We want to add a 3-inch ducted FPV quadcopter frame to the range, about 1,000 a year. It's for pilots and small drone workshops who film indoors and close to people, and who fit their own electronics. It will slide along walls, so a flat wall must never reach a propeller. Keep it within 210 mm square and 65 mm high, and at 160 g with flight camera, video unit and controller in (45 g together), but no motors or battery.

It has to take what they already own. Motors are 2004 size: M2 screws on a 12 mm circle, propeller seat 12 mm from the mounting face, 5 N of thrust each, up to 39,000 rpm, 76 mm propellers. The controller (33 mm square) and the video unit (32.5 x 30.5 x 14.5 mm, 8 W of heat) both use 25.5 mm hole squares. The flight camera is 20 mm wide, weighs 8 g, has M2 side screws and must tilt from 0 to 35 degrees. There's also an action camera of up to 130 g on the usual two-finger foot with an M5 bolt. The pack is 4-cell, 14.8 V, about 60 x 30 x 30 mm and 100 g, with an XT60 plug and a 20 mm strap. Both aerials need to lie clear of metal. With the frame closed, people must still reach a USB-C socket for the controller, and the video unit's own port and button.

It will get flown hard and crashed. Count on 3 g in turns. In a crash: 80 N from the pack on any one strap anchor, 100 N upward from a stone under the belly, 60 N sideways on the propeller guard, and 100 N from the front on whatever protects the flight camera. Unplugging the battery pulls with 25 N.

# The design

**What sets the size**

The propellers and boards are given, so the plan follows from how closely four guarded propellers can stand round a 33 mm board. Thrust is mild at 5 N a motor. Crash loads, vibration and the 160 g limit are harder.

I put the rotors at ±46.5 mm, 93 mm apart. The guard rings have a lip of 47.2 mm radius, so neighbouring lips just merge into one body, 2 × (46.5 + 47.2) = 187.4 mm square. Using the full 210 mm would move each rotor 16 mm further out and make the arms longer and softer, for no gain.

**Propellers under the plate**

Motors standing on top would put the blades beside the battery. A centred 60 x 30 mm pack has its corners 2.4 mm inside the propeller circles, so it would have to be raised over the blades. I hang the motors under the top plate and let them push air down. The deck is then free for the pack.

The pads are 32.5 mm above the floor, so the propeller seat is at 20.5 mm and the blades hang from there into the ring. The ring's throat has a radius of 39.3 mm, 1.3 mm clear of the blade tip, but it only begins at 12 mm height. Above it the bell mouth opens to 45 mm at the 18.5 mm rim. The blades therefore run mostly in the bell mouth, and some of the duct's thrust gain is lost. Rings 8 mm taller would cost 4 × 253 × 2 × 8 mm³ of polycarbonate, about 19 g. I keep them shallow.

**Room for two boards between four rings**

The controller and video unit lie one above the other in a tower between the rings, 23 mm clear between the plates. Set square to the frame, the controller's rounded corners would reach 22 mm out on the diagonals, where the tower's inside is only about 19 mm out. Turned 45 degrees, its corners point between the rings and it fits.

Open posts with a separate guard would be simpler, but would leave the boards beside the blades. The tower encloses them and joins the rings. Four hexagonal aluminium posts stand in it, keyed so that they can't turn when the second screw is driven.

**Arms and plates**

The top plate is 3 mm 7075 aluminium with forked arms. If the wide prong, 6.4 x 3 mm, carried all the thrust over 43 mm, it would see 5 × 43 / 9.6 = 22 MPa, against a yield near 500. Stiffness matters more. I estimate that the rear arms ring near 265 Hz, which a motor crosses at 15,900 rpm. That needs a flight test with the controller's filters.

Carbon laminate of 3.5 mm would weigh about 26 g against 31 g and ring somewhat higher. I choose metal because the motor wires lie along the arms, where cut laminate edges chafe, and because it bends in a crash where laminate splits. A 2.2 mm pocket under the deck saves 9 g and gives the controller's chips more air.

The bottom plate is 1.5 mm 7075. A stone's 100 N reaches it through four cover screws, 25 N on each strip between posts: 25 × 41.3 / 8 = 129 N mm, or 97 MPa at the screw hole. Both plates are drilled and routed from sheet and anodised.

**One moulding for rings, tower and feet**

At 1,000 a year a mould is justified, and one part replaces four rings and their joints. The duct is injection moulded in polycarbonate, which takes knocks. Everything opens up or down, so the mould needs no slides; in the vents and the port window its halves shut on each other at 4 degrees. The hollow webs between the rings open downward and are closed by polycarbonate skids. The aerials lie in the two side webs, surrounded by plastic.

**Guarding one camera and carrying another**

Two milled 6061 cheeks stand either side of the flight camera. The lens corner sweeps 16.1 mm about the pivot and the cheeks' front edges pass 17.0 mm from it, so the lens stays 0.9 mm behind them at every tilt. Soft TPU inserts hold the camera's screws, and an arc slot stops the tilt at 0 and 35 degrees. Even 10 mm off its pivot, the 8 g camera pulls with only 2.4 N mm at 3 g; I estimate 30 N mm of friction.

The action camera sits on a moulded TPU mount that grips the cheeks' cross spacer. At 3 g it pulls with 4 N. With its centre 35 mm from the bolt that is 140 N mm, against an estimated 1 N m from the M5 clamp.

**Battery, plug and USB**

Two milled 6061 strap bars are screwed on from below. With 80 N at mid-span and feet that may slide but not tip, 80 × 29.3 / 8 = 293 N mm gives 166 MPa in the 2.4 x 2.1 mm section, against a yield of 240.

A moulded TPU tail mount holds the bought XT60 plug, leaning back away from the pack, and a USB-C socket that looks up through the plate. Its guide keeps the two 16 AWG leads above the left rear propeller. The plug is held only by 0.2 mm of squeeze a side.

**Heat and the ground**

The video unit is screwed to a finned 6061 cover in the belly. The cover's face is 36.6² = 1,340 mm². To shed 8 W at a 40 K rise through that alone takes 150 W/m²K, which means moving air. The vents and the bottom plate help, but the unit must not stand at full power on the ground. The belly could burn a hand there, so a hot-surface sign, 6.4 mm wide, is laser-engraved in the bottom plate beside the cover, and the kit's instructions have pilots set their unit to low power whenever the motors are stopped; how low has to be measured in still air. Eight feet keep everything else at least 4.2 mm off a flat floor.

**Assembly and service**

Strap bars, cage, tail mount and controller go onto the top plate, which is screwed to the posts in the duct. The frame is turned over, the aerials are laid in and three skids fitted. The video unit is plugged in with the bottom plate held 30 mm off, then plate and nose skid close the frame. The bottom plate comes off again without the three short skids. The M2 steel machine screws have a nylon patch, because liquid threadlocker cracks polycarbonate. The video unit's port faces a window in the front right ring, and its button a vent in the rear left one.

**Check against the brief**

- Size: met, 187.4 mm square and 56.1 mm high, against 210 and 65.
- Mass: missed. The frame comes to about 134 g, and to 183 g with the three units and their fixings, 23 g over. Metal plates, posts and screws are where to look first, and the model that follows has yet to be lightened there. Carbon would take only 5 g off the top plate, and thinner metal costs crash strength: would you accept 183 g?
- Wall contact: met for an upright wall; the lip stands 9.2 mm outside the blade tips. One leaning on lip and motor pad clears seat level there by about 1.5 mm, so the blades' upward bend must be measured.
- Motor, board and camera patterns, the two-finger foot, the 20 mm strap and the tilt range: met, by a 12 mm circle, 25.5 mm squares, 20 mm between inserts, 3.2 mm finger gaps, 24.7 mm between strap bar feet and stops at 0 and 35 degrees.
- Thrust: strength met, 5 × 45 / 3 = 75 of 500 MPa even if the 2 mm rim beside the deck's pocket carried it alone; vibration to be tested, and the rear prongs stiffened if filters fail.
- Strap anchor, 80 N: met for the bar only if its feet can't tip, 166 of 240 MPa; otherwise it sees 332 and must be thickened from 2.1 to 3 mm. The give of the rear foot's prong and of the deck, pocketed to 0.8 mm, is to be calculated and tested.
- Stone, 100 N: met for the bottom plate under the cover's middle. Under one cover screw a strip sees 387 MPa, or 773 if its ends can tip, so thicken the plate to 2 mm, as ring and cover leave no room to widen it, or prove the posts' hold. On a skid I estimate 61 MPa at a rib's edge, against a yield of 62, so its 1.2 mm wall must be thickened, then tested.
- Ring, 60 N: to be tested, after working out its bend toward the blades.
- Camera guard, 100 N: a front foot's screw is pulled with at most 100 × 29.6 / 45.4 = 65 N, or 10 of 62 MPa under its head; the cheeks' thin rails are to be tested.
- Unplugging, 25 N: to be tested, since only friction holds the plug; if it slips, add a retaining lip.
- Action camera at 3 g: the clamp's grip and the soft mount's sway are to be tested.
- Video unit's 8 W: to be tested in flight, with taller fins if it overheats.
- Aerials: the last 27 mm of each lie clear of plates, posts and steel screws. A steel skid screw would stand 3 mm beyond the tip, so the two side skids have nylon ones, in holes tapped after moulding. Their hold and the radio range are to be tested.
- Access with the frame closed: met, with the propeller turned so that a plug passes between its blades. The USB board's screws bite into soft TPU, so their hold against a plug's push is to be tested.
- Battery seat: left on top of the plate, the post screws' heads would stand 1.3 mm proud under the pack, and a crash could drive one into a cell and start a fire. The two under the pack are therefore sunk 1.5 mm into the plate like the controller's, with 6 mm screws that still have 4.5 mm of thread in the post. The USB-C socket and the tail screws' heads stand proud 8 and 16 mm behind a centred pack, so the kit's instructions keep packs ahead of them, and the socket must still be lowered 1.2 mm.

design.py (build123d, millimetres) builds the pieces and their assembly, and ends with product, the parts list, where each made piece names the folder of its shop programs. Its other words: bodies: what moves as one, the first standing still; joins: how the copies of a body hold; joints: a tree, each at 0 in the pose drawn; holds_by: the pair that keeps a setting, or hand, or load; stops: copies that meet at the end of a range; cables: drawn only; order: each copy with the way it comes from, and how far; show: about six seconds of the product at work; comes_out: pulls right out; carries: the load of its use; yearly: how many are made in a year; spec: the ratings, loads, sizes and flows of such a product. Part 1 of 2:

FILE: design.py
"""3-inch ducted pusher quadcopter frame, as the kit is sold: its motor pads are bare and it has no drives.

The nose points to -y, the left side to +x. The kit comes without the flight camera, video unit and controller
that cage and tower enclose; they are fitted and wired here as the pilot would.
"""
from functools import cache
from math import acos, cos, degrees, radians, sin, sqrt, tan

from build123d import *


# Layout
ROTOR = 46.5  # each rotor axis from the centre, in x and y
MOTOR_CIRCLE, MOTOR_HOLE = 12, 2.1  # four M2 screws of a 2004 motor, whose propeller seat must be 11 or more under the pad
BOARD_PATTERN = 25.5  # controller and video unit, turned 45 degrees
BOARD_SCREW = BOARD_PATTERN / sqrt(2)
POST_AT, POST_D, POST_L, POST_BEVEL = 29.2, 3.5, 23, 0.2  # the cage spacer is as long, and as thick as a post's round end
POST_AF, POST_END_L = 4, 7.5  # the posts are hexagon bar, keyed in the tower
POST_THREAD, POST_DRILL = 6, 7.5
M2, M2_CLEAR, M2_CORE, M2_PITCH, M2_PILOT = 2, 2.2, 1.6, 0.4, 1.7
M16, M16_CORE, M16_PITCH = 1.6, 1.25, 0.35
HEAD_D, HEAD_H, HEAD_KEY = 3.6, 1.3, 1.3  # M2 button head
PLAY, FIT, GRIP = 0.25, 0.15, 0.15  # a side: room at moulded faces, room where it locates, and squeeze
SHUT_OFF = 4  # degrees of lean where the halves of a mould shut on each other

# Heights above the floor
RIM_Z, LIP_Z, DUCT_Z = 8, 17, 18.5
BOTTOM_T, TOP_T = 1.5, 3
BAY_Z = RIM_Z + BOTTOM_T
DECK_Z = BAY_Z + POST_L
TOP_Z = DECK_Z + TOP_T

# Duct: ring section as (radius, height)
BORE_R, WALL_R, LIP_R, LIP_ROUND = 39.3, 41.3, 47.2, 1  # for 76 mm propellers
BELL = [(BORE_R, RIM_Z), (39.4, 12), (45, DUCT_Z)]
UNDER_BELL = [(WALL_R, RIM_Z), (41.4, 13), (45.2, LIP_Z)]
WEB_END, WEB_END_R, WEB_HALF, LIP_NOTCH_R = 73.3, 42, 23.5, 17
NOSE_END, NOSE_END_R, NOSE_HALF, NOSE_LIP, NOSE_LIP_R = 82.4, 200, 38.5, 83.3, 6
WEB_DRAFT, PIN_DRAFT = 0.2, 0.1
WEB_CEILING = LIP_Z
WEB_ROOM = [(25, -16), (67, -16), (71.6, -5.6, 1), (71.6, 5.6, 1), (67, 16), (25, 16)]
NOSE_ROOM = [(25, -15.2), (81, -15.2, 1), (81, 15.2, 1), (25, 15.2)]
WEB_POCKET = [(72.6, 6.8, 0.5), (75.9, 17.8, 0.5), (69.5, 14, 0.5)]
NOSE_POCKET = [(81.9, 16.4, 0.8), (82.9, 25.2, 0.6), (73, 25.2), (73, 16.4)]
WEB_WINDOW = [(56.2, 0, 1), (68.6, -5, 1.2), (68.6, 5, 1.2)]
NOSE_WINDOW = [(59.5, 0, 1.5), (76.5, -10, 1.5), (76.5, 10, 1.5)]
WEB_RIBS, RIB_T, RIB_Z = (POST_AT, 53), 1.2, 13  # an aerial passes under them
SKID_SEATS, SKID_SEAT_GAP = (40, 57), 8  # pairs of ribs on the ring walls that back the skids; an aerial passes between them
SKID_SCREW, SKID_BOSS_R, NOSE_BOSS_R = 71.3, 2.2, 2.4
SIDE_SKID_THREAD = 6  # tapped after moulding, for nylon screws: steel ones would stand at the aerials' tips
NOSE_SCREW = (12.1, -80)
FOOT = [(46.5, RIM_Z), (54, 0), (61.3, 0), (66, RIM_Z)]
FOOT_DRAFT, FOOT_FLANK_R, FOOT_ROUND = 0.3, 30, 4
BUMPER = [(44.4, 11.3), (45.5, 11.3), (45.7, LIP_Z), (44.3, LIP_Z)]
BUMPER_RIBS = (-111, -31, -11)  # degrees round the front left ring
BUMPER_RUN_OUT = 4

# Duct: tower
TOWER_FOOT_Z, COLLAR_Z, COLLAR_FROM = 17.2, 35, 25
TOWER_FLANK = [(45.3, COLLAR_Z), (44.6, 23.5), (42.3, TOWER_FOOT_Z)]  # it sweeps down into the bell mouth
TOWER_INSIDE_R = 46.8  # at the deck
RAMP_TOP, RAMP_FOOT, RAMP_ROUND, RAMP_WALL = 33.6, 51.3, 1.1, 2.4
FRONT_RAMP_TOP = 31.5
TOWER_BACK = (32.8, 33.8)
BAY_HALF, RAMP_ROOM_FROM = 27.4, 33
POST_BOSS_AF, POST_PLAY, POST_DRAFT = 6, 0.1, 0.6
POST_SHOULDER_Z = BAY_Z + POST_END_L
VENTS, VENT_PITCH, VENT_W, VENT_Z, VENT_SPLIT_R = 6, 6.6, 1.6, (16.7, 19.8), 43.3
PORT_RING, PORT_VENTS, PORT_Z = 2, (2, 3, 4), (13.3, 20.3)  # a window for the video unit's USB-C plug takes their place
WIRE_NOTCH_W, WIRE_NOTCH_H = 25, 3.2
LEAD_NOTCH_W, LEAD_NOTCH_H, LEAD_NOTCH_AT = 15, 8.2, 6

# Top plate: corners as (x, y, radius), the left half
PAD = [(-5.3, -2.3, 3), (-3.6, -3.6, 2.5), (0, -11.7, 2.25), (3.6, -3.6, 6), (11.7, 0, 2.25), (3.6, 3.6, 6),
       (1.7, 8.25, 2.2), (-1.3, 8.25, 2), (-3, 7, 1.5)]  # about the front rotor axis
PLATE_NOSE = [(2.8, -42.8, 2.5), (5, -38.9, 2), (14, -38.9, 4)]
PLATE_WAIST = [(20.3, -16.3, 8), (20.3, -6.6, 4.5), (32.1, -2.2, 2.6)]
PLATE_TAIL = [(15, 39.2, 2), (6.4, 52.6, 2.8), (1.4, 46.6, 1.5)]
FRONT_WINDOW = [(39.6, -44.6, 1.1), (20.5, -25.5, 3.5), (15.3, -25.5, 3), (11.5, -30.6, 3)]
REAR_WINDOW = [(39.9, 44.9, 1.1), (7.4, 28.9, 2.2), (7.4, 24.3, 2.5), (13.4, 18.4, 2.5), (22.1, 27.1, 1.1),
               (20.5, 30.3, 2), (23.6, 32.6, 2), (26.3, 31.3, 1.5)]
USB_WINDOW = [(2.8, 34.8, 1.5), (11, 38, 1.2), (6.4, 44.3, 1.2)]
DECK_POCKET = [(3.2, -14.8, 3), (3.2, -33.5, 1.7), (8.3, -33.5, 1.7), (10.5, -24, 8), (18.3, -12, 1.7), (18.3, -3.2, 1.7), (14.8, -3.2, 1.5),
               (14.8, 3.2, 1.5), (18.3, 3.2, 1.7), (18.3, 10.5, 1.7), (3.2, 24.5, 1.7), (3.2, 14.8, 3)]  # round the grommets' seats
DECK_POCKET_H = 2.2  # it saves 9 g under the deck
CLIP_POCKET_D, CLIP_POCKET_H = 5, 1.5
BOARD_SINK_D, BOARD_SINK_H = 4, 1.5  # also for the two post screws under the pack
CHEEK_SCREW = (NOSE_SCREW[0], -34.6)
MOUNT_SCREW_Y = -39.3
TAIL_SCREW = (5.7, 47.8)

# Bottom plate and cover
PLATE_TIP = [(36.8, -7), (34.8, -2, 3), (34.8, 2, 3), (36.8, 7)]
PLATE_TIP_ROUND = 0.6
HOT_MARK_AT, HOT_MARK_SIDE, HOT_MARK_LINE, HOT_MARK_DEPTH = (POST_AT, 2.7), 6.4, 0.25, 0.1  # engraved from below, beside the left post's screw
COVER_SIDE, COVER_ROUND, COVER_SCREW = 36.6, 4.5, 14.75
COVER_FIN_Z, COVER_FACE_Z, COVER_FLOOR_Z, COVER_TOP_Z = 5.2, 6.2, 8, 12
COVER_POCKET, COVER_POCKET_ROUND = 34.6, 3.5
COVER_RIM_Z, EAR_BACK_W = 10, 9  # the rim has its full height only behind the ears
EAR_W, EAR_ROUND = 5, 1.7
FIN_W, FIN_X, FIN_ROUND, FIN_BEVEL = 1.2, (2.25, 4.85, 7.45), 0.7, 0.3
FIN_OUTER, FIN_INNER, FIN_SHORT = 20.9, 14.7, 4.8  # where the slanted ends cross the y axis
COVER_PAD = [(12.5, 8.7, 0.5), (9.4, 5.6, 0.5), (9.4, -8, 0.7), (2.6, -14.8, 0.5), (2.6, -21.9), (22.75, -1.75),
             (20.95, 0.05, 0.4), (18.9, -2, 1.8), (16.2, -2, 1.8), (16.2, 5, 0.5)]
COVER_SLOT = [(13.9, 4.8, 0.7), (11.2, 2.1, 0.7), (11.2, -7.7, 0.7), (13.9, -5, 0.7)]

# Skids, drawn along +x
SKID_H, SKID_BEVEL, SKID_WALL, SKID_ROUND = 3.5, 2, 1.2, 0.6
SKID_PLAN = [(35, -2), (39, -11), (67.5, -13.4), (71.4, -9.8), (70.4, 0), (71.4, 9.8), (67.5, 13.4), (39, 11), (35, 2)]
SKID_TAB, SKID_TAB_T = [(68, -8), (74.1, -8, 1), (73.3, 0, 30), (74.1, 8, 1), (68, 8)], 1.5
HOOK_W, HOOK_REACH, HOOK_T = 3.8, 2.2, 1.2
NOSE_SKID_PLAN = [(36.5, -11), (73.5, -18.5), (77.7, -14.6), (77.7, 14.6), (73.5, 18.5), (36.5, 11)]
NOSE_TAB, NOSE_TAB_T = [(74.8, -12), (76.5, -15.2, 1), (82.7, -15.2, 2), (82.7, 15.2, 2), (76.5, 15.2, 1), (74.8, 12)], 2.5
NOSE_TONGUE, NOSE_TONGUE_T = [(39.5, -3.8), (31.3, -4.8, 2), (23.6, 0, 2.9), (31.3, 4.8, 2), (39.5, 3.8)], 1.5
TONGUE_SLOPE = (31.5, 38.5)

# Camera cage: corners as (y, z, radius)
CAGE_HALF, CHEEK_T, CHEEK_LUG_T = POST_L / 2, 2.5, 1.3
CHEEK_BEVEL, APEX_BEVEL, CHEEK_RECESS = 0.5, 1.2, 1
LUG_H = 3
SPACER = (-65.5, 46.5)
SPACER_SINK_D, SPACER_SINK_H = 4, 0.6
APEX = [(-62.8, 50.7), (-69.6, 48.1)]
CHEEK = [(-82.4, DUCT_Z, 0.6), (-76.8, DUCT_Z, 0.6), (-73.6, 22.4, 2), (-56.6, 22.2, 3), (-50.3, 34, 3), (-45, 35, 3),
         (-40.5, TOP_Z, 2), (-32.2, TOP_Z, 0.6), (-32.2, TOP_Z + LUG_H, 0.6), (-38.5, TOP_Z + LUG_H, 2), (-61.4, 48.1, 1.1),
         (*APEX[0], 0.6), (*APEX[1], 0.6), (-82.4, 21.8, 1)]
CHEEK_WINDOW = [(-73.6, 28.3, 1.1), (-71.8, 25.4, 1.1), (-57.6, 25.2, 1.5), (-53, 35, 1.1), (-46.8, 37.8, 0.85),
                (-62, 44, 1.1), (-66.6, 43.2, 1.1)]
CHEEK_OPENING = [*CHEEK_WINDOW[:2], (-65, 25.3, 3), (-56, 28.6, 1.5), *CHEEK_WINDOW[3:]]
FOOT_LUG = [(-84, 17), (-77, 17), (-77, 24.5, 1), (-84, 24.5)]
REAR_LUG = [(-44, 33), (-30, 33), (-30, 44), (-44, 44)]
FOOT_THREAD, FOOT_DRILL = 3.7, 4.4
PIVOT, SLOT_R, TILT = (-59.2, 30.7), 6, 35  # the lens stays behind the cheeks' front edges at every tilt
SLIDE, SLIDE_SLOPE, SPARE_HOLE = (4, 9), 9, 140  # slot ahead of the pivot for shorter cameras; degrees round it to a hole for others
INSERT_T, INSERT_PLUG_T, INSERT_TOP, INSERT_SINK_D = 1.5, 2, 40, 4.2
INSERT = [(-76, 23.2, 1.5), (-57.3, 23.2, 2), (-51.6, 34.4, 2), (-52.6, 37.6, 1.5), (-58, INSERT_TOP, 2), (-66, INSERT_TOP, 1), (-69.6, 42.4, 0.8), (-76, 28.5, 2)]

# Action camera mount: three lugs for a two-finger foot with an M5 bolt
CLAMP, LUG_R, LUG_T, LUG_GAP, MOUNT_HALF = (-50.5, 49.1), 7, 3, 3.2, 9
EYE_R, EYE_D, SLEEVE_R, MOUNT_ROUND, LUG_LEAD_IN = 3.4, POST_D - 2 * GRIP, 3, 0.8, 0.4  # the soft eyes grip the spacer
MOUNT_FLOOR = [(-62, 42.6), (-45, TOP_Z), (-40, TOP_Z), (-40, 38.3), (-44.6, 38.3), (-59.3, 44.3), (-62, 44.3)]
CAMERA_SWING_R = 11.2  # room under the floor for a camera 20 high that pivots at mid height
MIDDLE_NOSE, MIDDLE_NOSE_R = (-62, 43.6), 0.8
MOUNT_TAB_D, MOUNT_TAB_H, WASHER_D, WASHER_T = 6.6, 3.5, 5, 0.3  # ISO 7089 M2 washer
MOUNT_SCREW_L = 9  # its tip stays clear of the duct's front ramp when the soft tab is squeezed
BOLT_L, BOLT_HOLE, BOLT_SEAT, BOLT_SINK_D, BOLT_TURNS = 16, 5.5, 7.4, 10, 4
NUT_SEAT, NUT_AF, NUT_H = 5.9, 8, 2.5
NUT_BOSS_R, NUT_BOSS_H = 6.2, 0.6

# Strap bars: corners as (along, up, radius)
BAR_X, BAR_SPAN, BAR_FOOT, BAR_W, BAR_BEVEL = 24, 29.3, 4.6, 2.4, 0.4
BAR = [(-BAR_FOOT / 2, 0), (BAR_FOOT / 2, 0), (6.6, 5.3, 2)]
BAR_BACK = [(5.7, 7.4, 3), (1.8, LUG_H, 1.1), (-BAR_FOOT / 2, LUG_H, 0.7)]  # legs and bridge are 2.1 thick

# Tail mount, with the XT60 plug and the USB-C extension
XT60_W, XT60_T, XT60_L, XT60_KEY, XT60_PITCH = 15.6, 8.2, 16, 2.4, 7.2  # XT60 male plug
XT60_WALL, XT60_MOUTH, XT60_PIN_D, XT60_CUP = 0.8, 8, 3.5, 5
XT60_GRIP_W, XT60_GRIP_Z, XT60_GRIP_DEPTH = 10, (-14.5, -8.5), 0.5  # the finger recess in each wide face
XT60_SQUEEZE = 0.2  # a side: the soft seat holds the plug by its stretch, and it is pushed out from below
XT60_TOP, XT60_LEAN = (0, 68.9, 46.4), 27
TAIL_HALF, TAIL_ROUND = 9.4, 1.8
TAIL_PANEL, TAIL_PANEL_DEPTH = [(-6, -3), (-6, -13, 3), (6, -13, 3), (6, -3)], 0.4
TAIL_FRONT, DIMPLE, DIMPLE_R = 5.9, (61, 35), 1.6
USB_Y, USB_W, USB_T, USB_H = 39.6, 8.94, 3.26, 7.5  # USB Type-C receptacle
SHELF_Z, SHELF_HALF, SHELF_Y = 29.2, 10.4, (35, 51)
TAIL = [(SHELF_Y[1], DUCT_Z), (64.5, DUCT_Z, 2), (74.8, 38.8, 2), (61.7, 45.4, 2), (56.9, TOP_Z, 5), (SHELF_Y[1], TOP_Z)]
CORNER_HOLE, CORNER_HOLE_D, CORNER_HOLE_Z = (6.3, 72.2), 1.5, 37  # upright and blind
LEAD_D, LEAD_Z = 3, 26.2  # 16 AWG silicone
LEAD_ROOM_Y, LEAD_ROOM_Z = (52.6, 62.6), 33.8  # open below and in front
LEAD_ROOM_KNEE = 27  # above it the room's back wall leans forward
GUIDE_X, GUIDE_Y, GUIDE_Z = (SHELF_HALF - 0.1, 18.4), (SHELF_Y[0], 62), (23.6, 29)  # 8.9 under the motor pads
GUIDE_ROUND, GUIDE_WALL, GUIDE_FLOOR_END, GUIDE_DISH = 8, 1, 53.5, 0.5
GUIDE_LIP, GUIDE_WEB = (0.8, 12, 0.7), (2.5, 1.5)  # the lip along its open side, and the section of its web to the shelf
BUSH_D, BUSH_FLANGE_D, BUSH_FLANGE_T = 3.2, 5.2, 0.6  # flanged threaded insert, as long as the shelf is thick
USB_SCREW_X, USB_SCREW_DEPTH, USB_BOARD_T = 7.6, 5.5, 1
USB_BOARD_Y, USB_BOARD_HALF = (35.2, 50.4), 10
JST_Y, JST_SIZE = 46.9, (6, 2.9, 4.25)  # JST SH, 4 ways

# What the frame encloses
CAMERA_W, CAMERA_H, CAMERA_L, CAMERA_BACK, CAMERA_ROUND = 20, 19.5, 11, 6, 2.5  # micro camera, pivoted at mid height
CAMERA_CAP_L, CAMERA_CAP_TAPER = 4, 25  # its rear cover
LENS_D, LENS_L = 14, 9.5
VIDEO_SIZE, VIDEO_SCREW_L = (32.5, 30.5, 14.5), 12
VIDEO_SEAT = COVER_FACE_Z + VIDEO_SCREW_L - COVER_FLOOR_Z  # of its screw heads
VIDEO_PORT, VIDEO_BUTTON = (-2.2, 8.8), (-8.8, 10.2)  # behind the port window, and behind a vent
CONTROLLER_SIDE, CONTROLLER_T, CONTROLLER_Z = 33, 1.6, 27.9
WIRE_D, WIRE_PITCH, COAX_D = 0.7, 0.8, 1.2  # 28 AWG signal wires, and coaxial leads
GROMMET_D, GROMMET_NECK, GROMMET_H = 6, 4, 6.4  # silicone M3 stack grommet
SLEEVE_D, SLEEVE_L = 3, 6  # the nut stops on this sleeve with the grommet squeezed by 6%
M2_NUT_AF, M2_NUT_H, NUT_FLANGE_D, NUT_FLANGE_T = 4, 1.6, 5.5, 0.4

# Sockets and pads in the bay, as (u, v) along the controller's sides: u toward the left rear rotor, v toward the right rear one
JST_6_W, COAX_PLUG_D, COAX_PLUG_H = 8, 2.6, 1.4  # JST SH, 6 ways, and right-angle coaxial plugs
USB_SOCKET, VIDEO_SOCKET, RECEIVER_SOCKET = (6, 13.3), (6, -11.5), (14, -4)  # under the controller
BATTERY_PADS, BATTERY_PAD = [(14.2, 6.5), (14.2, 2.5)], (4, 3.2, 0.2)  # under the controller, plus first
LOOM_SOCKET, CAMERA_SOCKET, AERIAL_SOCKET = (-0.6, -2.5), (-2, -11), (-7.5, -6)  # on the video unit's lid

RINGS = [(ROTOR, ROTOR), (-ROTOR, ROTOR), (-ROTOR, -ROTOR), (ROTOR, -ROTOR)]
SHORT_WEBS, NOSE = (0, 90, 180), 270
UP, RIGHT_ANGLES = (Align.CENTER, Align.CENTER, Align.MIN), (0, 90, 180, 270)
DOWN = (Align.CENTER, Align.CENTER, Align.MAX)
HALF_A_FLAT = Rot(0, 0, 30)  # turns a hexagon so that its flats face along x
XT60_PLACE = Location(XT60_TOP, (-XT60_LEAN, 0, 0))


# Sketch helpers

def outline(corners):
    """A polygon whose corners are (x, y) or (x, y, radius)."""
    with BuildSketch() as sketch:
        Polygon(*[c[:2] for c in corners], align=None)
        for x, y, radius in (c for c in corners if len(c) == 3 and c[2]):
            fillet(sketch.vertices().sort_by_distance((x, y, 0))[0], radius)
    return sketch.sketch


def flip_x(corners, about=0):
    return [(2 * about - c[0], *c[1:]) for c in reversed(corners)]


def flip_y(corners):
    return [(c[0], -c[1], *c[2:]) for c in reversed(corners)]


def pair(x, y):
    return [(x, y), (-x, y)]


def cross(radius):
    return [(radius, 0), (0, radius), (-radius, 0), (0, -radius)]


def hexagon(across):
    with BuildSketch() as sketch:
        RegularPolygon(across / 2, 6, major_radius=False)
    return sketch.sketch


def turned(*angles, z=0):
    return [Location((0, 0, z), angle) for angle in angles]


def facing_centre():
    """A place at each rotor axis whose +x points to the frame's centre."""
    return [Location((x, y, 0), 225 + angle) for (x, y), angle in zip(RINGS, RIGHT_ANGLES)]


def post_places(z):
    """Each with a flat toward the bay."""
    return [turn * Pos(POST_AT, 0) * HALF_A_FLAT for turn in turned(*RIGHT_ANGLES, z=z)]


def bell(section, beyond=()):
    """A solid of revolution: a line, the arc that continues it, and straight lines beyond."""
    foot, knee, mouth = section
    with BuildPart() as part:
        with BuildSketch(Plane.XZ):
            with BuildLine():
                wall = Line(foot, knee)
                TangentArc(knee, mouth, tangent=wall % 1)
                Polyline(mouth, *beyond, (0, (mouth, *beyond)[-1][1]), (0, foot[1]), foot)
            make_face()
        revolve(axis=Axis.Z)
    return part.part


def prism(sketch, z0, z1, draft=0):
    with BuildPart() as part:
        with BuildSketch(Plane.XY.offset(z0)):
            add(sketch)
        extrude(amount=z1 - z0, taper=draft)
    return part.part


# Duct

def tower_block(flank, inset=0):
    """The four-pointed tower between the rings, with a ramp at the sides and the front."""
    z0, z1 = flank[-1][1], flank[0][1]
    with BuildPart() as tower:
        with BuildSketch(Plane.XZ):
            half = [(RAMP_FOOT - inset, z0), (RAMP_TOP - inset, z1)]
            add(outline(half + flip_x(half)))
        extrude(amount=RAMP_FOOT + 1, both=True)
        with BuildSketch(Plane.YZ):
            add(outline([(inset - RAMP_FOOT, z0), (TOWER_BACK[1] - inset, z0), (TOWER_BACK[0] - inset, z1), (inset - FRONT_RAMP_TOP, z1)]))
        extrude(amount=RAMP_FOOT + 1, both=True, mode=Mode.INTERSECT)
        with Locations(*facing_centre()):
            add(bell(flank), rotation=(0, 0, 180), mode=Mode.SUBTRACT)
    return tower.part


def duct_tower():
    with BuildPart() as tower:
        add(tower_block(TOWER_FLANK))
        ramps = [f for f in tower.faces().filter_by(GeomType.PLANE) if 0.01 < f.normal_at().Z < 0.99]
        fillet([e for f in ramps for e in f.edges() if e.geom_type != GeomType.LINE], RAMP_ROUND)
        with BuildSketch(Plane.XY.offset(DECK_Z)):  # a collar stays round each side lug of the top plate
            add(offset(top_plate_outline(), PLAY, mode=Mode.PRIVATE))
            Rectangle(2 * COLLAR_FROM, 2 * RAMP_FOOT)
        extrude(amount=TOP_T, mode=Mode.SUBTRACT)
    return tower.part


def duct_hollow():
    """The electronics bay, and the room in the webs and ramps; all of it opens downward."""
    with BuildPart() as room:
        with Locations(*turned(*SHORT_WEBS)):
            add(prism(outline(WEB_ROOM), RIM_Z, WEB_CEILING, 1))
            for pocket in (WEB_POCKET, flip_y(WEB_POCKET)):
                add(prism(outline(pocket), RIM_Z, WEB_CEILING, 1))
        with Locations(*turned(NOSE)):
            add(prism(outline(NOSE_ROOM), RIM_Z, WEB_CEILING, 1))
            for pocket in (NOSE_POCKET, flip_y(NOSE_POCKET)):
                add(prism(outline(pocket), RIM_Z, WEB_CEILING, 1))
        with BuildSketch(Plane.XY.offset(RIM_Z)):
            Rectangle(2 * BAY_HALF, 2 * BAY_HALF)
        extrude(amount=DECK_Z - RIM_Z, taper=1)
        for angle, top in ((0, RAMP_TOP), (180, RAMP_TOP), (NOSE, FRONT_RAMP_TOP)):
            slope = (COLLAR_Z - TOWER_FOOT_Z) / (RAMP_FOOT - top)
            end, start = RAMP_FOOT - RAMP_WALL, RAMP_ROOM_FROM + 0.3
            with BuildSketch(Plane.XZ.rotated((0, 0, angle))):
                add(outline([(RAMP_ROOM_FROM, WEB_CEILING - 1), (end + 2 / slope, WEB_CEILING - 1),
                             (start, TOWER_FOOT_Z + slope * (end - start), 1.5)]))
            extrude(amount=WEB_HALF / 4, both=True)
        with Locations(*facing_centre()):
            add(bell(UNDER_BELL, [(TOWER_INSIDE_R, DECK_Z)]), rotation=(0, 0, 180), mode=Mode.SUBTRACT)

        # ribs and bosses
        for x in WEB_RIBS:
            with BuildSketch(Plane.XY.offset(RIB_Z)):
                with PolarLocations(x, 4):
                    Rectangle(RIB_T, WEB_HALF)
            extrude(amount=WEB_CEILING - RIB_Z, taper=-0.7, mode=Mode.SUBTRACT)
        with BuildSketch(Plane.XY.offset(RIM_Z + FIT)):  # just clear of the skids' rims, so that their hooks aren't strained
            for x in SKID_SEATS:
                with PolarLocations(x, 4):
                    Rectangle(RIB_T, WEB_HALF)
            for angle in RIGHT_ANGLES[:2]:
                Rectangle(2 * WEB_END, SKID_SEAT_GAP, rotation=angle, mode=Mode.SUBTRACT)
        extrude(amount=WEB_CEILING - RIM_Z - FIT, taper=-0.7, mode=Mode.SUBTRACT)
        with Locations(*post_places(0)):
            add(prism(hexagon(POST_BOSS_AF), BAY_Z, DECK_Z, -POST_DRAFT), mode=Mode.SUBTRACT)
        with Locations(*[(x, y, RIM_Z) for x, y in cross(SKID_SCREW)[:3]]):
            Cone(SKID_BOSS_R, SKID_BOSS_R + WEB_DRAFT, LIP_Z - RIM_Z, align=UP, mode=Mode.SUBTRACT)
        with BuildSketch(Plane.XY.offset(RIM_Z)):
            with Locations(*pair(NOSE_SCREW[0] + NOSE_BOSS_R, NOSE_SCREW[1] - NOSE_BOSS_R)):
                RectangleRounded(4 * NOSE_BOSS_R, 4 * NOSE_BOSS_R, NOSE_BOSS_R)
            Rectangle(2 * NOSE_POCKET[0][1] - 1.5, 4 * NOSE_END, mode=Mode.INTERSECT)
        extrude(amount=LIP_Z - RIM_Z, taper=-1, mode=Mode.SUBTRACT)
    return room.part


def vent_section(r, bottom, top):
    """From a radius to the leaning face on which the two parts of a vent meet."""
    split = [(VENT_SPLIT_R + (z - VENT_Z[0]) * tan(radians(SHUT_OFF)), z) for z in (bottom, top)]
    return outline([(r, bottom), *split, (r, top)])


def vent_cuts():
    """The vents and the port window in the tower's foot, as the part that opens upward and the part that opens downward."""
    (z0, z1), cuts = VENT_Z, []
    jambs = [radians(VENT_PITCH * (k - VENTS / 2)) for k in (PORT_VENTS[0], PORT_VENTS[-1] + 1)]
    sector = outline([(0, 0), *[(2 * ROTOR * cos(a), 2 * ROTOR * sin(a)) for a in jambs]])
    for r, bottom, lean in ((BORE_R - 1, z0, SHUT_OFF), (ROTOR, z0 - 2, 0)):
        with BuildPart() as window:  # at its sill it still passes a USB-C plug's 12.35 mm body
            with BuildSketch(Plane.YZ):
                add(vent_section(r, *PORT_Z))
            revolve(axis=Axis.Z)
            add(prism(sector, PORT_Z[1], PORT_Z[0], lean), mode=Mode.INTERSECT)
        with BuildPart() as vent:
            with BuildSketch(Plane.XZ):
                add(vent_section(r, bottom, z1))
            extrude(amount=VENT_W / 2, both=True)
        with BuildPart() as slots:
            for ring, place in enumerate(facing_centre()):
                angles = [VENT_PITCH * (k - (VENTS - 1) / 2) for k in range(VENTS) if ring != PORT_RING or k not in PORT_VENTS]
                with Locations(*[place * turn for turn in turned(*angles)]):
                    add(vent.part)
            add(facing_centre()[PORT_RING] * window.part)
        cuts.append(slots.part)
    return cuts


def wire_notches():
    """Ways through the tower's rim for the motor wires, and a deeper one for the battery leads."""
    with BuildPart() as notches:
        for places, width, depth, shift in ((facing_centre(), WIRE_NOTCH_W, WIRE_NOTCH_H, 0),
                                            (facing_centre()[:1], LEAD_NOTCH_W, LEAD_NOTCH_H, -LEAD_NOTCH_AT)):
            with BuildSketch(*[Plane(p * Plane.YZ.offset(BORE_R + 1).location) for p in places]):
                half = [(width / 2 - 1, DECK_Z - depth, 1), (width / 2, DECK_Z + 1)]
                with Locations((shift, 0)):
                    add(outline(half + flip_x(half)))
            extrude(amount=LIP_R - BORE_R)
    return notches.part


def duct_bumper():
    """The second wall under the lip of the front left ring, about that ring's axis."""
    with BuildPart() as bumper:
        with BuildSketch(Plane.XZ.rotated((0, 0, BUMPER_RIBS[0]))):
            add(outline(BUMPER))
        revolve(axis=Axis.Z, revolution_arc=BUMPER_RIBS[-1] - BUMPER_RIBS[0])
        (_, z0), (r1, _) = BUMPER[:2]
        with BuildSketch(Plane.XY.offset(z0)):
            with Locations(*turned(*BUMPER_RIBS)):
                with Locations(((WALL_R + r1 - 1) / 2, 0)):
                    Rectangle(r1 - WALL_R + 0.6, RIB_T)
        extrude(amount=LIP_Z - z0, taper=-5)
        for angle, way in ((BUMPER_RIBS[0], 1), (BUMPER_RIBS[-1], -1)):
            with BuildSketch(Plane.YZ.rotated((0, 0, angle))):
                add(outline([(way * BUMPER_RUN_OUT, z0), (-way * BUMPER_RUN_OUT, z0), (-way * BUMPER_RUN_OUT, LIP_Z)]))
            extrude(amount=LIP_R, mode=Mode.SUBTRACT)
    return bumper.part


def duct_feet():
    """Two landing feet: the ring walls run on downward on both sides of a web."""
    with BuildPart() as wall:
        with BuildSketch(Plane.XZ):
            add(outline([(BORE_R + FOOT_DRAFT, 0), (WALL_R - FOOT_DRAFT, 0), (WALL_R, RIM_Z), (BORE_R, RIM_Z)]))
        revolve(axis=Axis.Z)
    with BuildPart() as feet:
        with Locations((ROTOR, ROTOR), (ROTOR, -ROTOR)):
            add(wall.part)
        with BuildSketch(Plane.XZ) as side:
            with BuildLine():
                RadiusArc(*FOOT[:2], FOOT_FLANK_R)
                Line(*FOOT[1:3])
                RadiusArc(*FOOT[2:], FOOT_FLANK_R)
                Line(FOOT[3], FOOT[0])
            make_face()
            fillet(side.vertices().group_by(Axis.Y)[0], FOOT_ROUND)
        extrude(amount=WEB_HALF, both=True, mode=Mode.INTERSECT)
    return feet.part


@cache
def make_duct():
    with BuildPart() as duct:
        # webs between the rings, their ends hollowed in a wide arc
        with BuildSketch(Plane.XY.offset(RIM_Z)):
            Rectangle(2 * NOSE_END, 2 * WEB_HALF)
            Rectangle(2 * WEB_HALF, 2 * NOSE_END)
            with Locations((0, -NOSE_END)):
                Rectangle(2 * NOSE_HALF, WEB_HALF)
        extrude(amount=LIP_Z - RIM_Z)
        with Locations(*[(x, y, RIM_Z) for x, y in cross(WEB_END + WEB_END_R)[:3]]):
            Cone(WEB_END_R, WEB_END_R - WEB_DRAFT, LIP_Z - RIM_Z, align=UP, rotation=(0, 0, 45), mode=Mode.SUBTRACT)
        with Locations((0, -NOSE_END - NOSE_END_R, RIM_Z)):
            Cone(NOSE_END_R, NOSE_END_R - WEB_DRAFT, LIP_Z - RIM_Z, align=UP, mode=Mode.SUBTRACT)

        # rings, bumpers and the lip that runs round all four
        with Locations(*facing_centre()):
            add(bell(UNDER_BELL))
        bumper = Pos(ROTOR, -ROTOR) * duct_bumper()
        add([bumper, bumper.mirror(Plane.YZ)])
        with BuildSketch(Plane.XY.offset(LIP_Z)) as lip:
            with Locations(*facing_centre()):
                Circle(LIP_R)
            Rectangle(2 * ROTOR, 2 * ROTOR)
            Rectangle(2 * ROTOR, NOSE_LIP, align=(Align.CENTER, Align.MAX))
            fillet([v for v in lip.vertices() if min(abs(v.X), abs(v.Y)) < 1], LIP_NOTCH_R)
            fillet([v for v in lip.vertices() if abs(v.Y + NOSE_LIP) < 0.01], NOSE_LIP_R)
        extrude(amount=DUCT_Z - LIP_Z)
        fillet(duct.faces().sort_by(Axis.Z)[-1].edges(), LIP_ROUND)
        with Locations(*facing_centre()):
            add(bell(BELL), rotation=(0, 0, 180), mode=Mode.SUBTRACT)

        add(duct_tower())
        add(duct_hollow(), mode=Mode.SUBTRACT)
        with Locations(*turned(*RIGHT_ANGLES)):
            add(duct_feet())
        for cut in (*vent_cuts(), wire_notches()):
            add(cut, mode=Mode.SUBTRACT)

        # windows in the webs, and holes
        with BuildSketch(Plane.XY.offset(WEB_CEILING - 1)):
            with Locations(*turned(*SHORT_WEBS)):
                add(outline(WEB_WINDOW))
            add(outline(NOSE_WINDOW), rotation=NOSE)
        extrude(amount=DUCT_Z - WEB_CEILING + 1, mode=Mode.SUBTRACT)
        with Locations(*post_places(0)):  # a post's hexagon can't turn in its bore, and stands on the shoulder at the foot
            add(prism(hexagon(POST_AF + 2 * POST_PLAY), POST_SHOULDER_Z, DECK_Z, -POST_DRAFT), mode=Mode.SUBTRACT)
        with Locations(*post_places(BAY_Z)):
            Cone(POST_D / 2 + POST_PLAY + PIN_DRAFT, POST_D / 2 + POST_PLAY, POST_END_L, align=UP, mode=Mode.SUBTRACT)
        with Locations(*from_above(cross(SKID_SCREW)[1:2], RIM_Z)):
            Cone(M2_PILOT / 2, M2_PILOT / 2 - PIN_DRAFT, DUCT_Z - RIM_Z, align=UP, mode=Mode.SUBTRACT)
        with Locations(*from_above(cross(SKID_SCREW)[::2], RIM_Z)):
            Cone(M2_CORE / 2, M2_CORE / 2 - PIN_DRAFT, DUCT_Z - RIM_Z, align=UP, mode=Mode.SUBTRACT)
            Cylinder(M2 / 2, SIDE_SKID_THREAD, align=UP, mode=Mode.SUBTRACT)
        with Locations(*from_above(pair(*NOSE_SCREW), RIM_Z)):
            Cone(M2_CLEAR / 2 + PIN_DRAFT, M2_CLEAR / 2, DUCT_Z - RIM_Z, align=UP, mode=Mode.SUBTRACT)
    return duct.part



def top_plate_outline():
    front = [(ROTOR + x, y - ROTOR, r) for x, y, r in PAD] + PLATE_WAIST
    half = PLATE_NOSE + front + flip_y(front) + PLATE_TAIL
    return outline(half + flip_x(half))


def top_plate_windows():
    return [outline(c) for c in (FRONT_WINDOW, flip_x(FRONT_WINDOW), REAR_WINDOW, flip_x(REAR_WINDOW), USB_WINDOW + flip_x(USB_WINDOW))]


def deck_pocket():
    return outline(DECK_POCKET + flip_x(DECK_POCKET))


MOTOR_SCREWS = [(x + u, y + v) for x, y in RINGS for u, v in cross(MOTOR_CIRCLE / 2)]
BAR_SCREWS = pair(BAR_X, 0) + pair(BAR_X, BAR_SPAN)
TOP_PLATE_SCREWS = cross(POST_AT) + cross(BOARD_SCREW) + BAR_SCREWS + pair(*CHEEK_SCREW) + pair(*TAIL_SCREW) + [(0, MOUNT_SCREW_Y)]
COVER_SCREWS = pair(COVER_SCREW, COVER_SCREW) + pair(-COVER_SCREW, -COVER_SCREW)


def make_top_plate():
    with BuildPart() as plate:
        with BuildSketch():
            add(top_plate_outline())
            add(top_plate_windows(), mode=Mode.SUBTRACT)
        extrude(amount=TOP_T)
        add(prism(deck_pocket(), 0, DECK_POCKET_H), mode=Mode.SUBTRACT)
        with Locations(*MOTOR_SCREWS):
            Hole(MOTOR_HOLE / 2)
        with Locations(*TOP_PLATE_SCREWS):
            Hole(M2_CLEAR / 2)
        with Locations(*RINGS):
            Cylinder(CLIP_POCKET_D / 2, CLIP_POCKET_H, align=UP, mode=Mode.SUBTRACT)
        with Locations(*[(x, y, TOP_T) for x, y in cross(BOARD_SCREW) + cross(POST_AT)[1::2]]):
            Cylinder(BOARD_SINK_D / 2, BOARD_SINK_H, align=DOWN, mode=Mode.SUBTRACT)
    return plate.part


def bottom_plate_outline():
    with BuildSketch() as sketch:
        with Locations(*turned(*RIGHT_ANGLES)):
            add(outline([(0, 0), (WEB_HALF, -WEB_HALF), *PLATE_TIP, (WEB_HALF, WEB_HALF)]))
        with Locations(*RINGS):
            Circle(WALL_R + PLAY, mode=Mode.SUBTRACT)
        fillet([v for v in sketch.vertices() if max(abs(v.X), abs(v.Y)) > PLATE_TIP[0][0] - 1], PLATE_TIP_ROUND)
    return sketch.sketch


def diamond(side, radius):
    with BuildSketch() as sketch:
        RectangleRounded(side, side, radius, rotation=45)
    return sketch.sketch


def bottom_plate_window():
    return diamond(COVER_SIDE + 2 * FIT, COVER_ROUND + FIT)


def hot_mark():
    """The sign for a hot surface: three waves over a bar, in a triangle that stands on the x axis."""
    w = HOT_MARK_LINE
    with BuildSketch() as sketch:
        for inset, mode in ((0, Mode.ADD), (w, Mode.SUBTRACT)):
            half = HOT_MARK_SIDE / 2 - sqrt(3) * inset
            add(outline([(-half, inset), (half, inset), (0, inset + sqrt(3) * half)]), mode=mode)
        add(outline([(-1.5, 0.8), (1.5, 0.8), (1.5, 0.8 + w), (-1.5, 0.8 + w)]))
        for x in (-0.75, 0, 0.75):
            wave = [(x - 0.1, 1.4), (x + 0.1, 1.8), (x - 0.1, 2.2), (x + 0.1, 2.6)]
            add(outline([(u + w / 2, v) for u, v in wave] + [(u - w / 2, v) for u, v in reversed(wave)]))
    return sketch.sketch


def make_bottom_plate():
    with BuildPart() as plate:
        with BuildSketch():
            add(bottom_plate_outline())
            add(bottom_plate_window(), mode=Mode.SUBTRACT)
        extrude(amount=BOTTOM_T)
        with Locations(HOT_MARK_AT):
            add(prism(hot_mark(), 0, HOT_MARK_DEPTH), mode=Mode.SUBTRACT)
        with Locations(*cross(POST_AT), *COVER_SCREWS):
            Hole(M2_CLEAR / 2)
    return plate.part


# Cover: the video unit's seat and heat sink

def cover_flange():
    with BuildSketch() as sketch:
        add(diamond(COVER_SIDE, COVER_ROUND))
        for angle in (45, 135):
            SlotCenterToCenter(2 * sqrt(2) * COVER_SCREW, EAR_W, rotation=angle)
        roots = [v for v in sketch.vertices() if abs(Vector(v).length - sqrt(COVER_SIDE**2 + EAR_W**2) / 2) < 0.01]
        fillet(roots, EAR_ROUND)
    return sketch.sketch


def cover_corners():
    """Where the rim is low."""
    with BuildSketch() as sketch:
        with PolarLocations((EAR_BACK_W + COVER_SIDE / 2) / sqrt(2), 4):
            Rectangle(COVER_SIDE / 2, COVER_SIDE / 2, rotation=45)
    return sketch.sketch


def cover_fins():
    """Fins and pads; the pattern repeats after half a turn."""
    w, jog = FIN_W / 2, FIN_W / sqrt(2)
    x0 = FIN_X[0]
    half = [(x0 - w, x0 - w + jog, FIN_ROUND), (x0 - w, FIN_OUTER - x0 + w), (x0 + w, FIN_OUTER - x0 - w), (x0 + w, x0 + w - jog)]
    with BuildSketch() as sketch:
        add(outline(half + [(-c[0], -c[1], *c[2:]) for c in half]))
        with Locations(*turned(0, 180)):
            add(outline([(x0 - w, x0 - w - FIN_INNER), (x0 + w, x0 + w - FIN_INNER), (x0 + w, x0 + w - FIN_SHORT), (x0 - w, x0 - w - FIN_SHORT)]))
            for x in FIN_X[1:]:
                add(outline([(x - w, x - w - FIN_INNER), (x + w, x + w - FIN_INNER), (x + w, FIN_OUTER - x - w), (x - w, FIN_OUTER - x + w)]))
            add(outline(COVER_PAD))
            add(outline(COVER_SLOT), mode=Mode.SUBTRACT)
    return sketch.sketch


def make_cover():
    with BuildPart() as dome:
        add(prism(diamond(COVER_SIDE, COVER_ROUND), COVER_FIN_Z, BAY_Z))
        chamfer(dome.edges().group_by(Axis.Z)[0], RIM_Z - COVER_FIN_Z)
    with BuildPart() as cover:
        add(prism(cover_fins(), COVER_FIN_Z, COVER_FACE_Z))
        chamfer(cover.edges().group_by(Axis.Z)[0], FIN_BEVEL)
        add(prism(diamond(2 * COVER_SIDE, COVER_ROUND), COVER_FACE_Z, BAY_Z))
        add(dome.part, mode=Mode.INTERSECT)
        add(prism(cover_flange(), BAY_Z, COVER_TOP_Z))
        add(prism(diamond(COVER_POCKET, COVER_POCKET_ROUND), COVER_FLOOR_Z, COVER_TOP_Z), mode=Mode.SUBTRACT)
        add(prism(cover_corners(), COVER_RIM_Z, COVER_TOP_Z), mode=Mode.SUBTRACT)
        with Locations(*COVER_SCREWS):
            Hole(M2 / 2)
        with Locations(*cross(BOARD_SCREW)):
            Hole(M16 / 2)
    return cover.part


# Skids: they close the webs from below. The seating face is z = 0

def skid_body(plan, wall=0):
    """The waisted, bevelled pad between two rings; with a wall, its shape that far inside."""
    height, bevel = SKID_H - wall, SKID_BEVEL * (SKID_H - wall) / SKID_H
    edge = WALL_R + PLAY + wall
    with BuildPart() as body:
        for z, inset in ((0, wall), (-height, wall + bevel)):
            with BuildSketch(Plane.XY.offset(z)):
                add(outline(plan))
                if inset:
                    offset(amount=-inset, kind=Kind.INTERSECTION)
        loft(ruled=True)
        with Locations((ROTOR, ROTOR), (ROTOR, -ROTOR)):
            Cone(edge + bevel, edge, height, align=DOWN, mode=Mode.SUBTRACT)
    return body.part


def skid_room(plan):
    with BuildPart() as room:
        add(skid_body(plan, SKID_WALL))
        fillet(room.faces().sort_by(Axis.Z)[0].edges(), SKID_ROUND)
    return room.part


def skid_hook():
    """It reaches over the bottom plate's tip."""
    x = SKID_PLAN[0][0]
    with BuildPart() as hook:
        with BuildSketch(Plane.XZ):
            add(outline([(x, 0), (x + SKID_WALL, 0), (x + SKID_WALL, BOTTOM_T + HOOK_T), (x - HOOK_REACH, BOTTOM_T + HOOK_T),
                         (x - HOOK_REACH, BOTTOM_T), (x, BOTTOM_T)]))
        extrude(amount=HOOK_W / 2, both=True)
    return hook.part


def make_skid():
    with BuildPart() as skid:
        add(skid_body(SKID_PLAN))
        add(prism(outline(SKID_TAB), -SKID_TAB_T, 0))
        with Locations((SKID_SCREW, 0, -SKID_TAB_T)):
            Cylinder(HEAD_D / 2 + PLAY, SKID_H, align=DOWN, mode=Mode.SUBTRACT)
        add(skid_room(SKID_PLAN), mode=Mode.SUBTRACT)
        with Locations((SKID_SCREW, 0)):
            Hole(M2_CLEAR / 2)
        add(skid_hook())
    return skid.part


NOSE_SKID_SCREWS = [(-NOSE_SCREW[1], NOSE_SCREW[0]), (-NOSE_SCREW[1], -NOSE_SCREW[0]), (POST_AT, 0)]


def make_nose_skid():
    with BuildPart() as tongue:
        add(prism(outline(NOSE_TONGUE), -SKID_H, 0))
        with BuildSketch(Plane.XZ):
            add(outline([(0, -NOSE_TONGUE_T), (TONGUE_SLOPE[0], -NOSE_TONGUE_T), (TONGUE_SLOPE[1], -SKID_H), (0, -SKID_H)]))
        extrude(amount=WEB_HALF, both=True, mode=Mode.SUBTRACT)
    with BuildPart() as skid:
        add(skid_body(NOSE_SKID_PLAN))
        add(prism(outline(NOSE_TAB), -NOSE_TAB_T, 0))
        add(tongue.part)
        add(skid_room(NOSE_SKID_PLAN), mode=Mode.SUBTRACT)
        with Locations(*NOSE_SKID_SCREWS):
            Hole(M2_CLEAR / 2)
    return skid.part


# Camera cage. Cheeks and inserts lie flat: x and y here are the frame's y and z, and z = 0 is the cheek's inner face

def cheek_lugs():
    with BuildSketch() as sketch:
        add([outline(FOOT_LUG), outline(REAR_LUG)])
    return sketch.sketch


CHEEK_HOLE_Z = NOSE_SCREW[0] - CAGE_HALF


def make_cheek_left():
    with BuildPart() as cheek:
        with BuildSketch():
            add(outline(CHEEK))
            add(outline(CHEEK_OPENING), mode=Mode.SUBTRACT)
        extrude(amount=CHEEK_T)
        add(prism(outline(CHEEK_WINDOW), CHEEK_T - CHEEK_RECESS, CHEEK_T), mode=Mode.SUBTRACT)
        chamfer(cheek.faces().sort_by(Axis.Z)[-1].edges(), CHEEK_BEVEL)
        with BuildSketch():
            add(outline(CHEEK))
            add(cheek_lugs(), mode=Mode.INTERSECT)
        extrude(amount=-CHEEK_LUG_T)

        # a wide facet along the apex
        along = (Vector(APEX[1]) - Vector(APEX[0])).normalized()
        with BuildSketch(Plane((*APEX[0], CHEEK_T), x_dir=(-along.Y, along.X, 0), z_dir=along)):
            add(outline([(APEX_BEVEL, 0), (-1, 0), (-1, -APEX_BEVEL - 1)]))
        extrude(amount=POST_L / 2, both=True, mode=Mode.SUBTRACT)

        with Locations((*SPACER, CHEEK_T)):
            CounterBoreHole(M2_CLEAR / 2, SPACER_SINK_D / 2, SPACER_SINK_H)
        with Locations(Location((NOSE_SCREW[1], DUCT_Z, CHEEK_HOLE_Z), (-90, 0, 0))):
            Cylinder(M2 / 2, FOOT_THREAD, align=UP, mode=Mode.SUBTRACT)
            Cylinder(M2_CORE / 2, FOOT_DRILL, align=UP, mode=Mode.SUBTRACT)
        with Locations(Location((CHEEK_SCREW[1], TOP_Z, CHEEK_HOLE_Z), (-90, 0, 0))):
            Cylinder(M2 / 2, LUG_H, align=UP, mode=Mode.SUBTRACT)
    return cheek.part


def make_cheek_right():
    with BuildPart() as cheek:
        add(mirror(make_cheek_left(), Plane.XY, mode=Mode.PRIVATE))
    return cheek.part


def tilt_slot(width):
    """The way of the camera's upper screw; its ends are the tilt stops."""
    with BuildSketch() as sketch:
        with BuildLine():
            arc = CenterArc(PIVOT, SLOT_R, 90 - TILT, TILT)
        SlotArc(arc, width)
    return sketch.sketch


def slide_slot(width, start):
    """A straight slot that runs forward and down from the pivot."""
    with BuildSketch() as sketch:
        with Locations(Location(PIVOT, 180 + SLIDE_SLOPE) * Pos((start + SLIDE[1]) / 2, 0)):
            SlotCenterToCenter(SLIDE[1] - start, width)
    return sketch.sketch

def make_insert_left():
    spare = Location(PIVOT, SPARE_HOLE) * Pos(SLOT_R, 0)
    with BuildPart() as insert:
        with BuildSketch():
            add(outline(CHEEK_OPENING))
            offset(amount=GRIP)
            add(outline(INSERT), mode=Mode.INTERSECT)
            with Locations(spare):
                Circle(INSERT_SINK_D / 2, mode=Mode.SUBTRACT)
            add([slide_slot(INSERT_SINK_D, 0), tilt_slot(INSERT_SINK_D)], mode=Mode.SUBTRACT)
        extrude(amount=INSERT_PLUG_T)
        with BuildSketch():
            add(outline(INSERT))
            with Locations(PIVOT, spare):
                Circle(M2_CLEAR / 2, mode=Mode.SUBTRACT)
            add([slide_slot(M2_CLEAR, SLIDE[0]), tilt_slot(M2_CLEAR)], mode=Mode.SUBTRACT)
        extrude(amount=-INSERT_T)
    return insert.part


def make_insert_right():
    with BuildPart() as insert:
        add(mirror(make_insert_left(), Plane.XY, mode=Mode.PRIVATE))
    return insert.part


def post_threads():
    """The tapped holes in both ends of a post or spacer."""
    with BuildPart() as holes:
        with Locations((0, 0, 0), Location((0, 0, POST_L), (180, 0, 0))):
            Cylinder(M2 / 2, POST_THREAD, align=UP)
            Cylinder(M2_CORE / 2, POST_DRILL, align=UP)
    return holes.part


def make_post():
    """Hexagon bar with its lower end turned round and its corners bevelled."""
    r, rim = POST_D / 2, POST_AF / 2 - POST_BEVEL
    with BuildPart() as post:
        add(prism(hexagon(POST_AF), 0, POST_L))
        with BuildSketch(Plane.XZ):
            add(outline([(0, 0), (r - POST_BEVEL, 0), (r, POST_BEVEL), (r, POST_END_L), (rim + 1, POST_END_L),
                         (rim + 1, POST_L - 1), (rim, POST_L), (0, POST_L)]))
        revolve(axis=Axis.Z, mode=Mode.INTERSECT)
        add(post_threads(), mode=Mode.SUBTRACT)
    return post.part


def make_cage_spacer():
    with BuildPart() as spacer:
        Cylinder(POST_D / 2, POST_L, align=UP)
        chamfer(spacer.edges().filter_by(GeomType.CIRCLE), POST_BEVEL)
        add(post_threads(), mode=Mode.SUBTRACT)
    return spacer.part


def lug_profile(nose, radius):
    """A lug round the clamp bolt that stands on the mount's floor and runs forward into a round nose."""
    def touch(point, point_r, side):  # the way from the bolt to where a tangent from that point meets the lug
        to = Vector(point) - Vector(CLAMP)
        return to.normalized().rotate(Axis.Z, side * degrees(acos((LUG_R - point_r) / to.length)))

    heel = MOUNT_FLOOR[3]
    front, back = touch(nose, radius, -1), touch(heel, 0, 1)
    brow, nape, bridge = Vector(CLAMP) + front * LUG_R, Vector(CLAMP) + back * LUG_R, Vector(nose) + front * radius
    chin = Vector(nose) - Vector(0, radius)
    with BuildSketch() as sketch:
        with BuildLine():
            Polyline(chin, *MOUNT_FLOOR[:4], nape)
            RadiusArc(nape, brow, -LUG_R)
            top = Line(brow, bridge)
            TangentArc(bridge, chin, tangent=top % 1)
        make_face()
    return sketch.sketch


def action_mount_cores():
    """The ways across the mount: eyes, bolt hole, the nut's pocket and the seat of the bolt's head."""
    with BuildPart() as cores:
        with BuildSketch(Plane.YZ):
            with Locations(SPACER):
                Circle(EYE_D / 2)
            with Locations(CLAMP):
                Circle(BOLT_HOLE / 2)
        extrude(amount=CAGE_HALF + 1, both=True)
        with Locations(on_side(0, *CLAMP) * HALF_A_FLAT):
            add(prism(hexagon(NUT_AF - 2 * GRIP), NUT_SEAT, MOUNT_HALF))
            add(prism(hexagon(NUT_AF - 2 * GRIP), MOUNT_HALF, MOUNT_HALF + NUT_BOSS_H, -30))
        with Locations(from_sides(BOLT_SEAT, *CLAMP)[1]):
            Cylinder(BOLT_SINK_D / 2, MOUNT_HALF - BOLT_SEAT, align=UP)
    return cores.part


def make_action_mount():
    inner = LUG_T / 2 + LUG_GAP
    with BuildPart() as side:
        with BuildSketch(Plane.YZ.offset(inner)):
            add(lug_profile(SPACER, EYE_R))
        extrude(amount=MOUNT_HALF - inner)
        chamfer(side.faces().sort_by(Axis.X)[-1].edges(), MOUNT_ROUND)
        chamfer(side.faces().sort_by(Axis.X)[0].edges(), LUG_LEAD_IN)
    with BuildPart() as middle:
        with BuildSketch(Plane.YZ):
            add(lug_profile(MIDDLE_NOSE, MIDDLE_NOSE_R))
        extrude(amount=LUG_T / 2, both=True)
        chamfer(middle.faces().filter_by(Axis.X).edges(), LUG_LEAD_IN)
    with BuildPart() as mount:
        add([side.part, side.part.mirror(Plane.YZ), middle.part])
        with BuildSketch(Plane.YZ):  # floor and sleeves bear on both cheeks
            add(outline(MOUNT_FLOOR))
        extrude(amount=CAGE_HALF, both=True)
        with Locations(*from_sides(CAGE_HALF, *SPACER)):
            Cylinder(SLEEVE_R, CAGE_HALF - MOUNT_HALF + MOUNT_ROUND, align=DOWN)
        with Locations(*[(x, y, TOP_Z) for x, y in pair(CAGE_HALF, REAR_LUG[0][0] - PLAY)]):
            Box(2 * (CHEEK_LUG_T + PLAY), LUG_R, LUG_R, align=(Align.CENTER, Align.MIN, Align.MIN), mode=Mode.SUBTRACT)
        with Locations(on_side(0, *PIVOT)):
            Cylinder(CAMERA_SWING_R, 2 * CAGE_HALF, mode=Mode.SUBTRACT)
        with Locations(on_side(MOUNT_HALF, *CLAMP)):
            Cone(NUT_BOSS_R - 0.1, NUT_BOSS_R - NUT_BOSS_H, NUT_BOSS_H, align=UP)
        with Locations((0, MOUNT_SCREW_Y, TOP_Z)):
            Cylinder(MOUNT_TAB_D / 2, MOUNT_TAB_H, align=UP)
            Hole(M2_CLEAR / 2)
        with Locations((0, MOUNT_SCREW_Y, TOP_Z + MOUNT_TAB_H)):
            Cylinder(WASHER_D / 2 + FIT, LUG_R + LUG_T, align=UP, mode=Mode.SUBTRACT)
        add(action_mount_cores(), mode=Mode.SUBTRACT)
    return mount.part


# Strap bar: it lies on its side, x along it and y up

def bar_profile():
    return outline(BAR + flip_x(BAR, BAR_SPAN / 2) + flip_x(BAR_BACK, BAR_SPAN / 2) + BAR_BACK)


def bar_waist():
    """Where the bar is narrower than its feet."""
    half = [(BAR_FOOT / 2, -BAR_FOOT), (BAR_FOOT / 2, 2 * BAR_FOOT)]
    return outline(half + flip_x(half, BAR_SPAN / 2))


def make_strap_bar():
    with BuildPart() as bar:
        with BuildSketch():
            add(bar_profile())
        extrude(amount=BAR_FOOT / 2, both=True)
        chamfer(bar.faces().filter_by(Axis.Z).edges(), BAR_BEVEL)
        for z in (BAR_W / 2, -BAR_FOOT / 2):
            add(prism(bar_waist(), z, z + (BAR_FOOT - BAR_W) / 2), mode=Mode.SUBTRACT)
        with Locations(*[Location((x, 0, 0), (-90, 0, 0)) for x in (0, BAR_SPAN)]):
            Cylinder(M2 / 2, LUG_H + 1, align=UP, mode=Mode.SUBTRACT)
    return bar.part


# Tail mount

def xt60_section(grow=0):
    w, t = XT60_W / 2 + grow, XT60_T / 2 + grow
    half = [(-w, -t, 0.5), (w - XT60_KEY, -t, 0.5), (w, XT60_KEY - t, 0.5)]
    return outline(half + flip_y(half))


def lead_room(top, half):
    """Up to a height; carried on through the plug's seat, its back is where cavity and core meet."""
    front, back = LEAD_ROOM_Y
    with BuildPart() as room:
        with BuildSketch(Plane.YZ):
            add(outline([(front, DUCT_Z), (back, DUCT_Z), (back, LEAD_ROOM_KNEE),
                         (back - (top - LEAD_ROOM_KNEE) * tan(radians(SHUT_OFF)), top), (front, top)]))
        extrude(amount=half, both=True)
    return room.part


def plug_seat():
    """The plug's seat with a lead-in at its front, a ledge to stop on, and room for the solder cups."""
    width = XT60_W - 2 * XT60_SQUEEZE
    with BuildPart() as seat:
        with Locations(XT60_PLACE):
            Box(width, XT60_T / 2, XT60_L, align=(Align.CENTER, Align.MAX, Align.MAX))
        add(lead_room(XT60_TOP[2] + XT60_T, XT60_W), mode=Mode.SUBTRACT)
        with BuildSketch(Plane(XT60_PLACE)):
            add(xt60_section(-XT60_SQUEEZE))
        extrude(amount=-XT60_L)
        with BuildSketch(Plane(XT60_PLACE)):
            SlotCenterToCenter(XT60_PITCH, XT60_T - 2)
        extrude(amount=-XT60_L - 1.5 * XT60_CUP)
    return seat.part


def block(xs, ys, zs):
    """A box between two values on each axis."""
    with BuildPart() as part:
        with Locations((xs[0], ys[0], zs[0])):
            Box(*(b - a for a, b in (xs, ys, zs)), align=Align.MIN)
    return part.part


def guide_plan(inset=0, start=GUIDE_X[0]):
    x, y = GUIDE_X[1] - inset, GUIDE_Y[1] - inset
    return [(start, GUIDE_Y[0]), (x, GUIDE_Y[0]), (x, y, GUIDE_ROUND - inset), (TAIL_HALF - 2, y), (TAIL_HALF - 2, SHELF_Y[1] + inset), (start, SHELF_Y[1] + inset)]
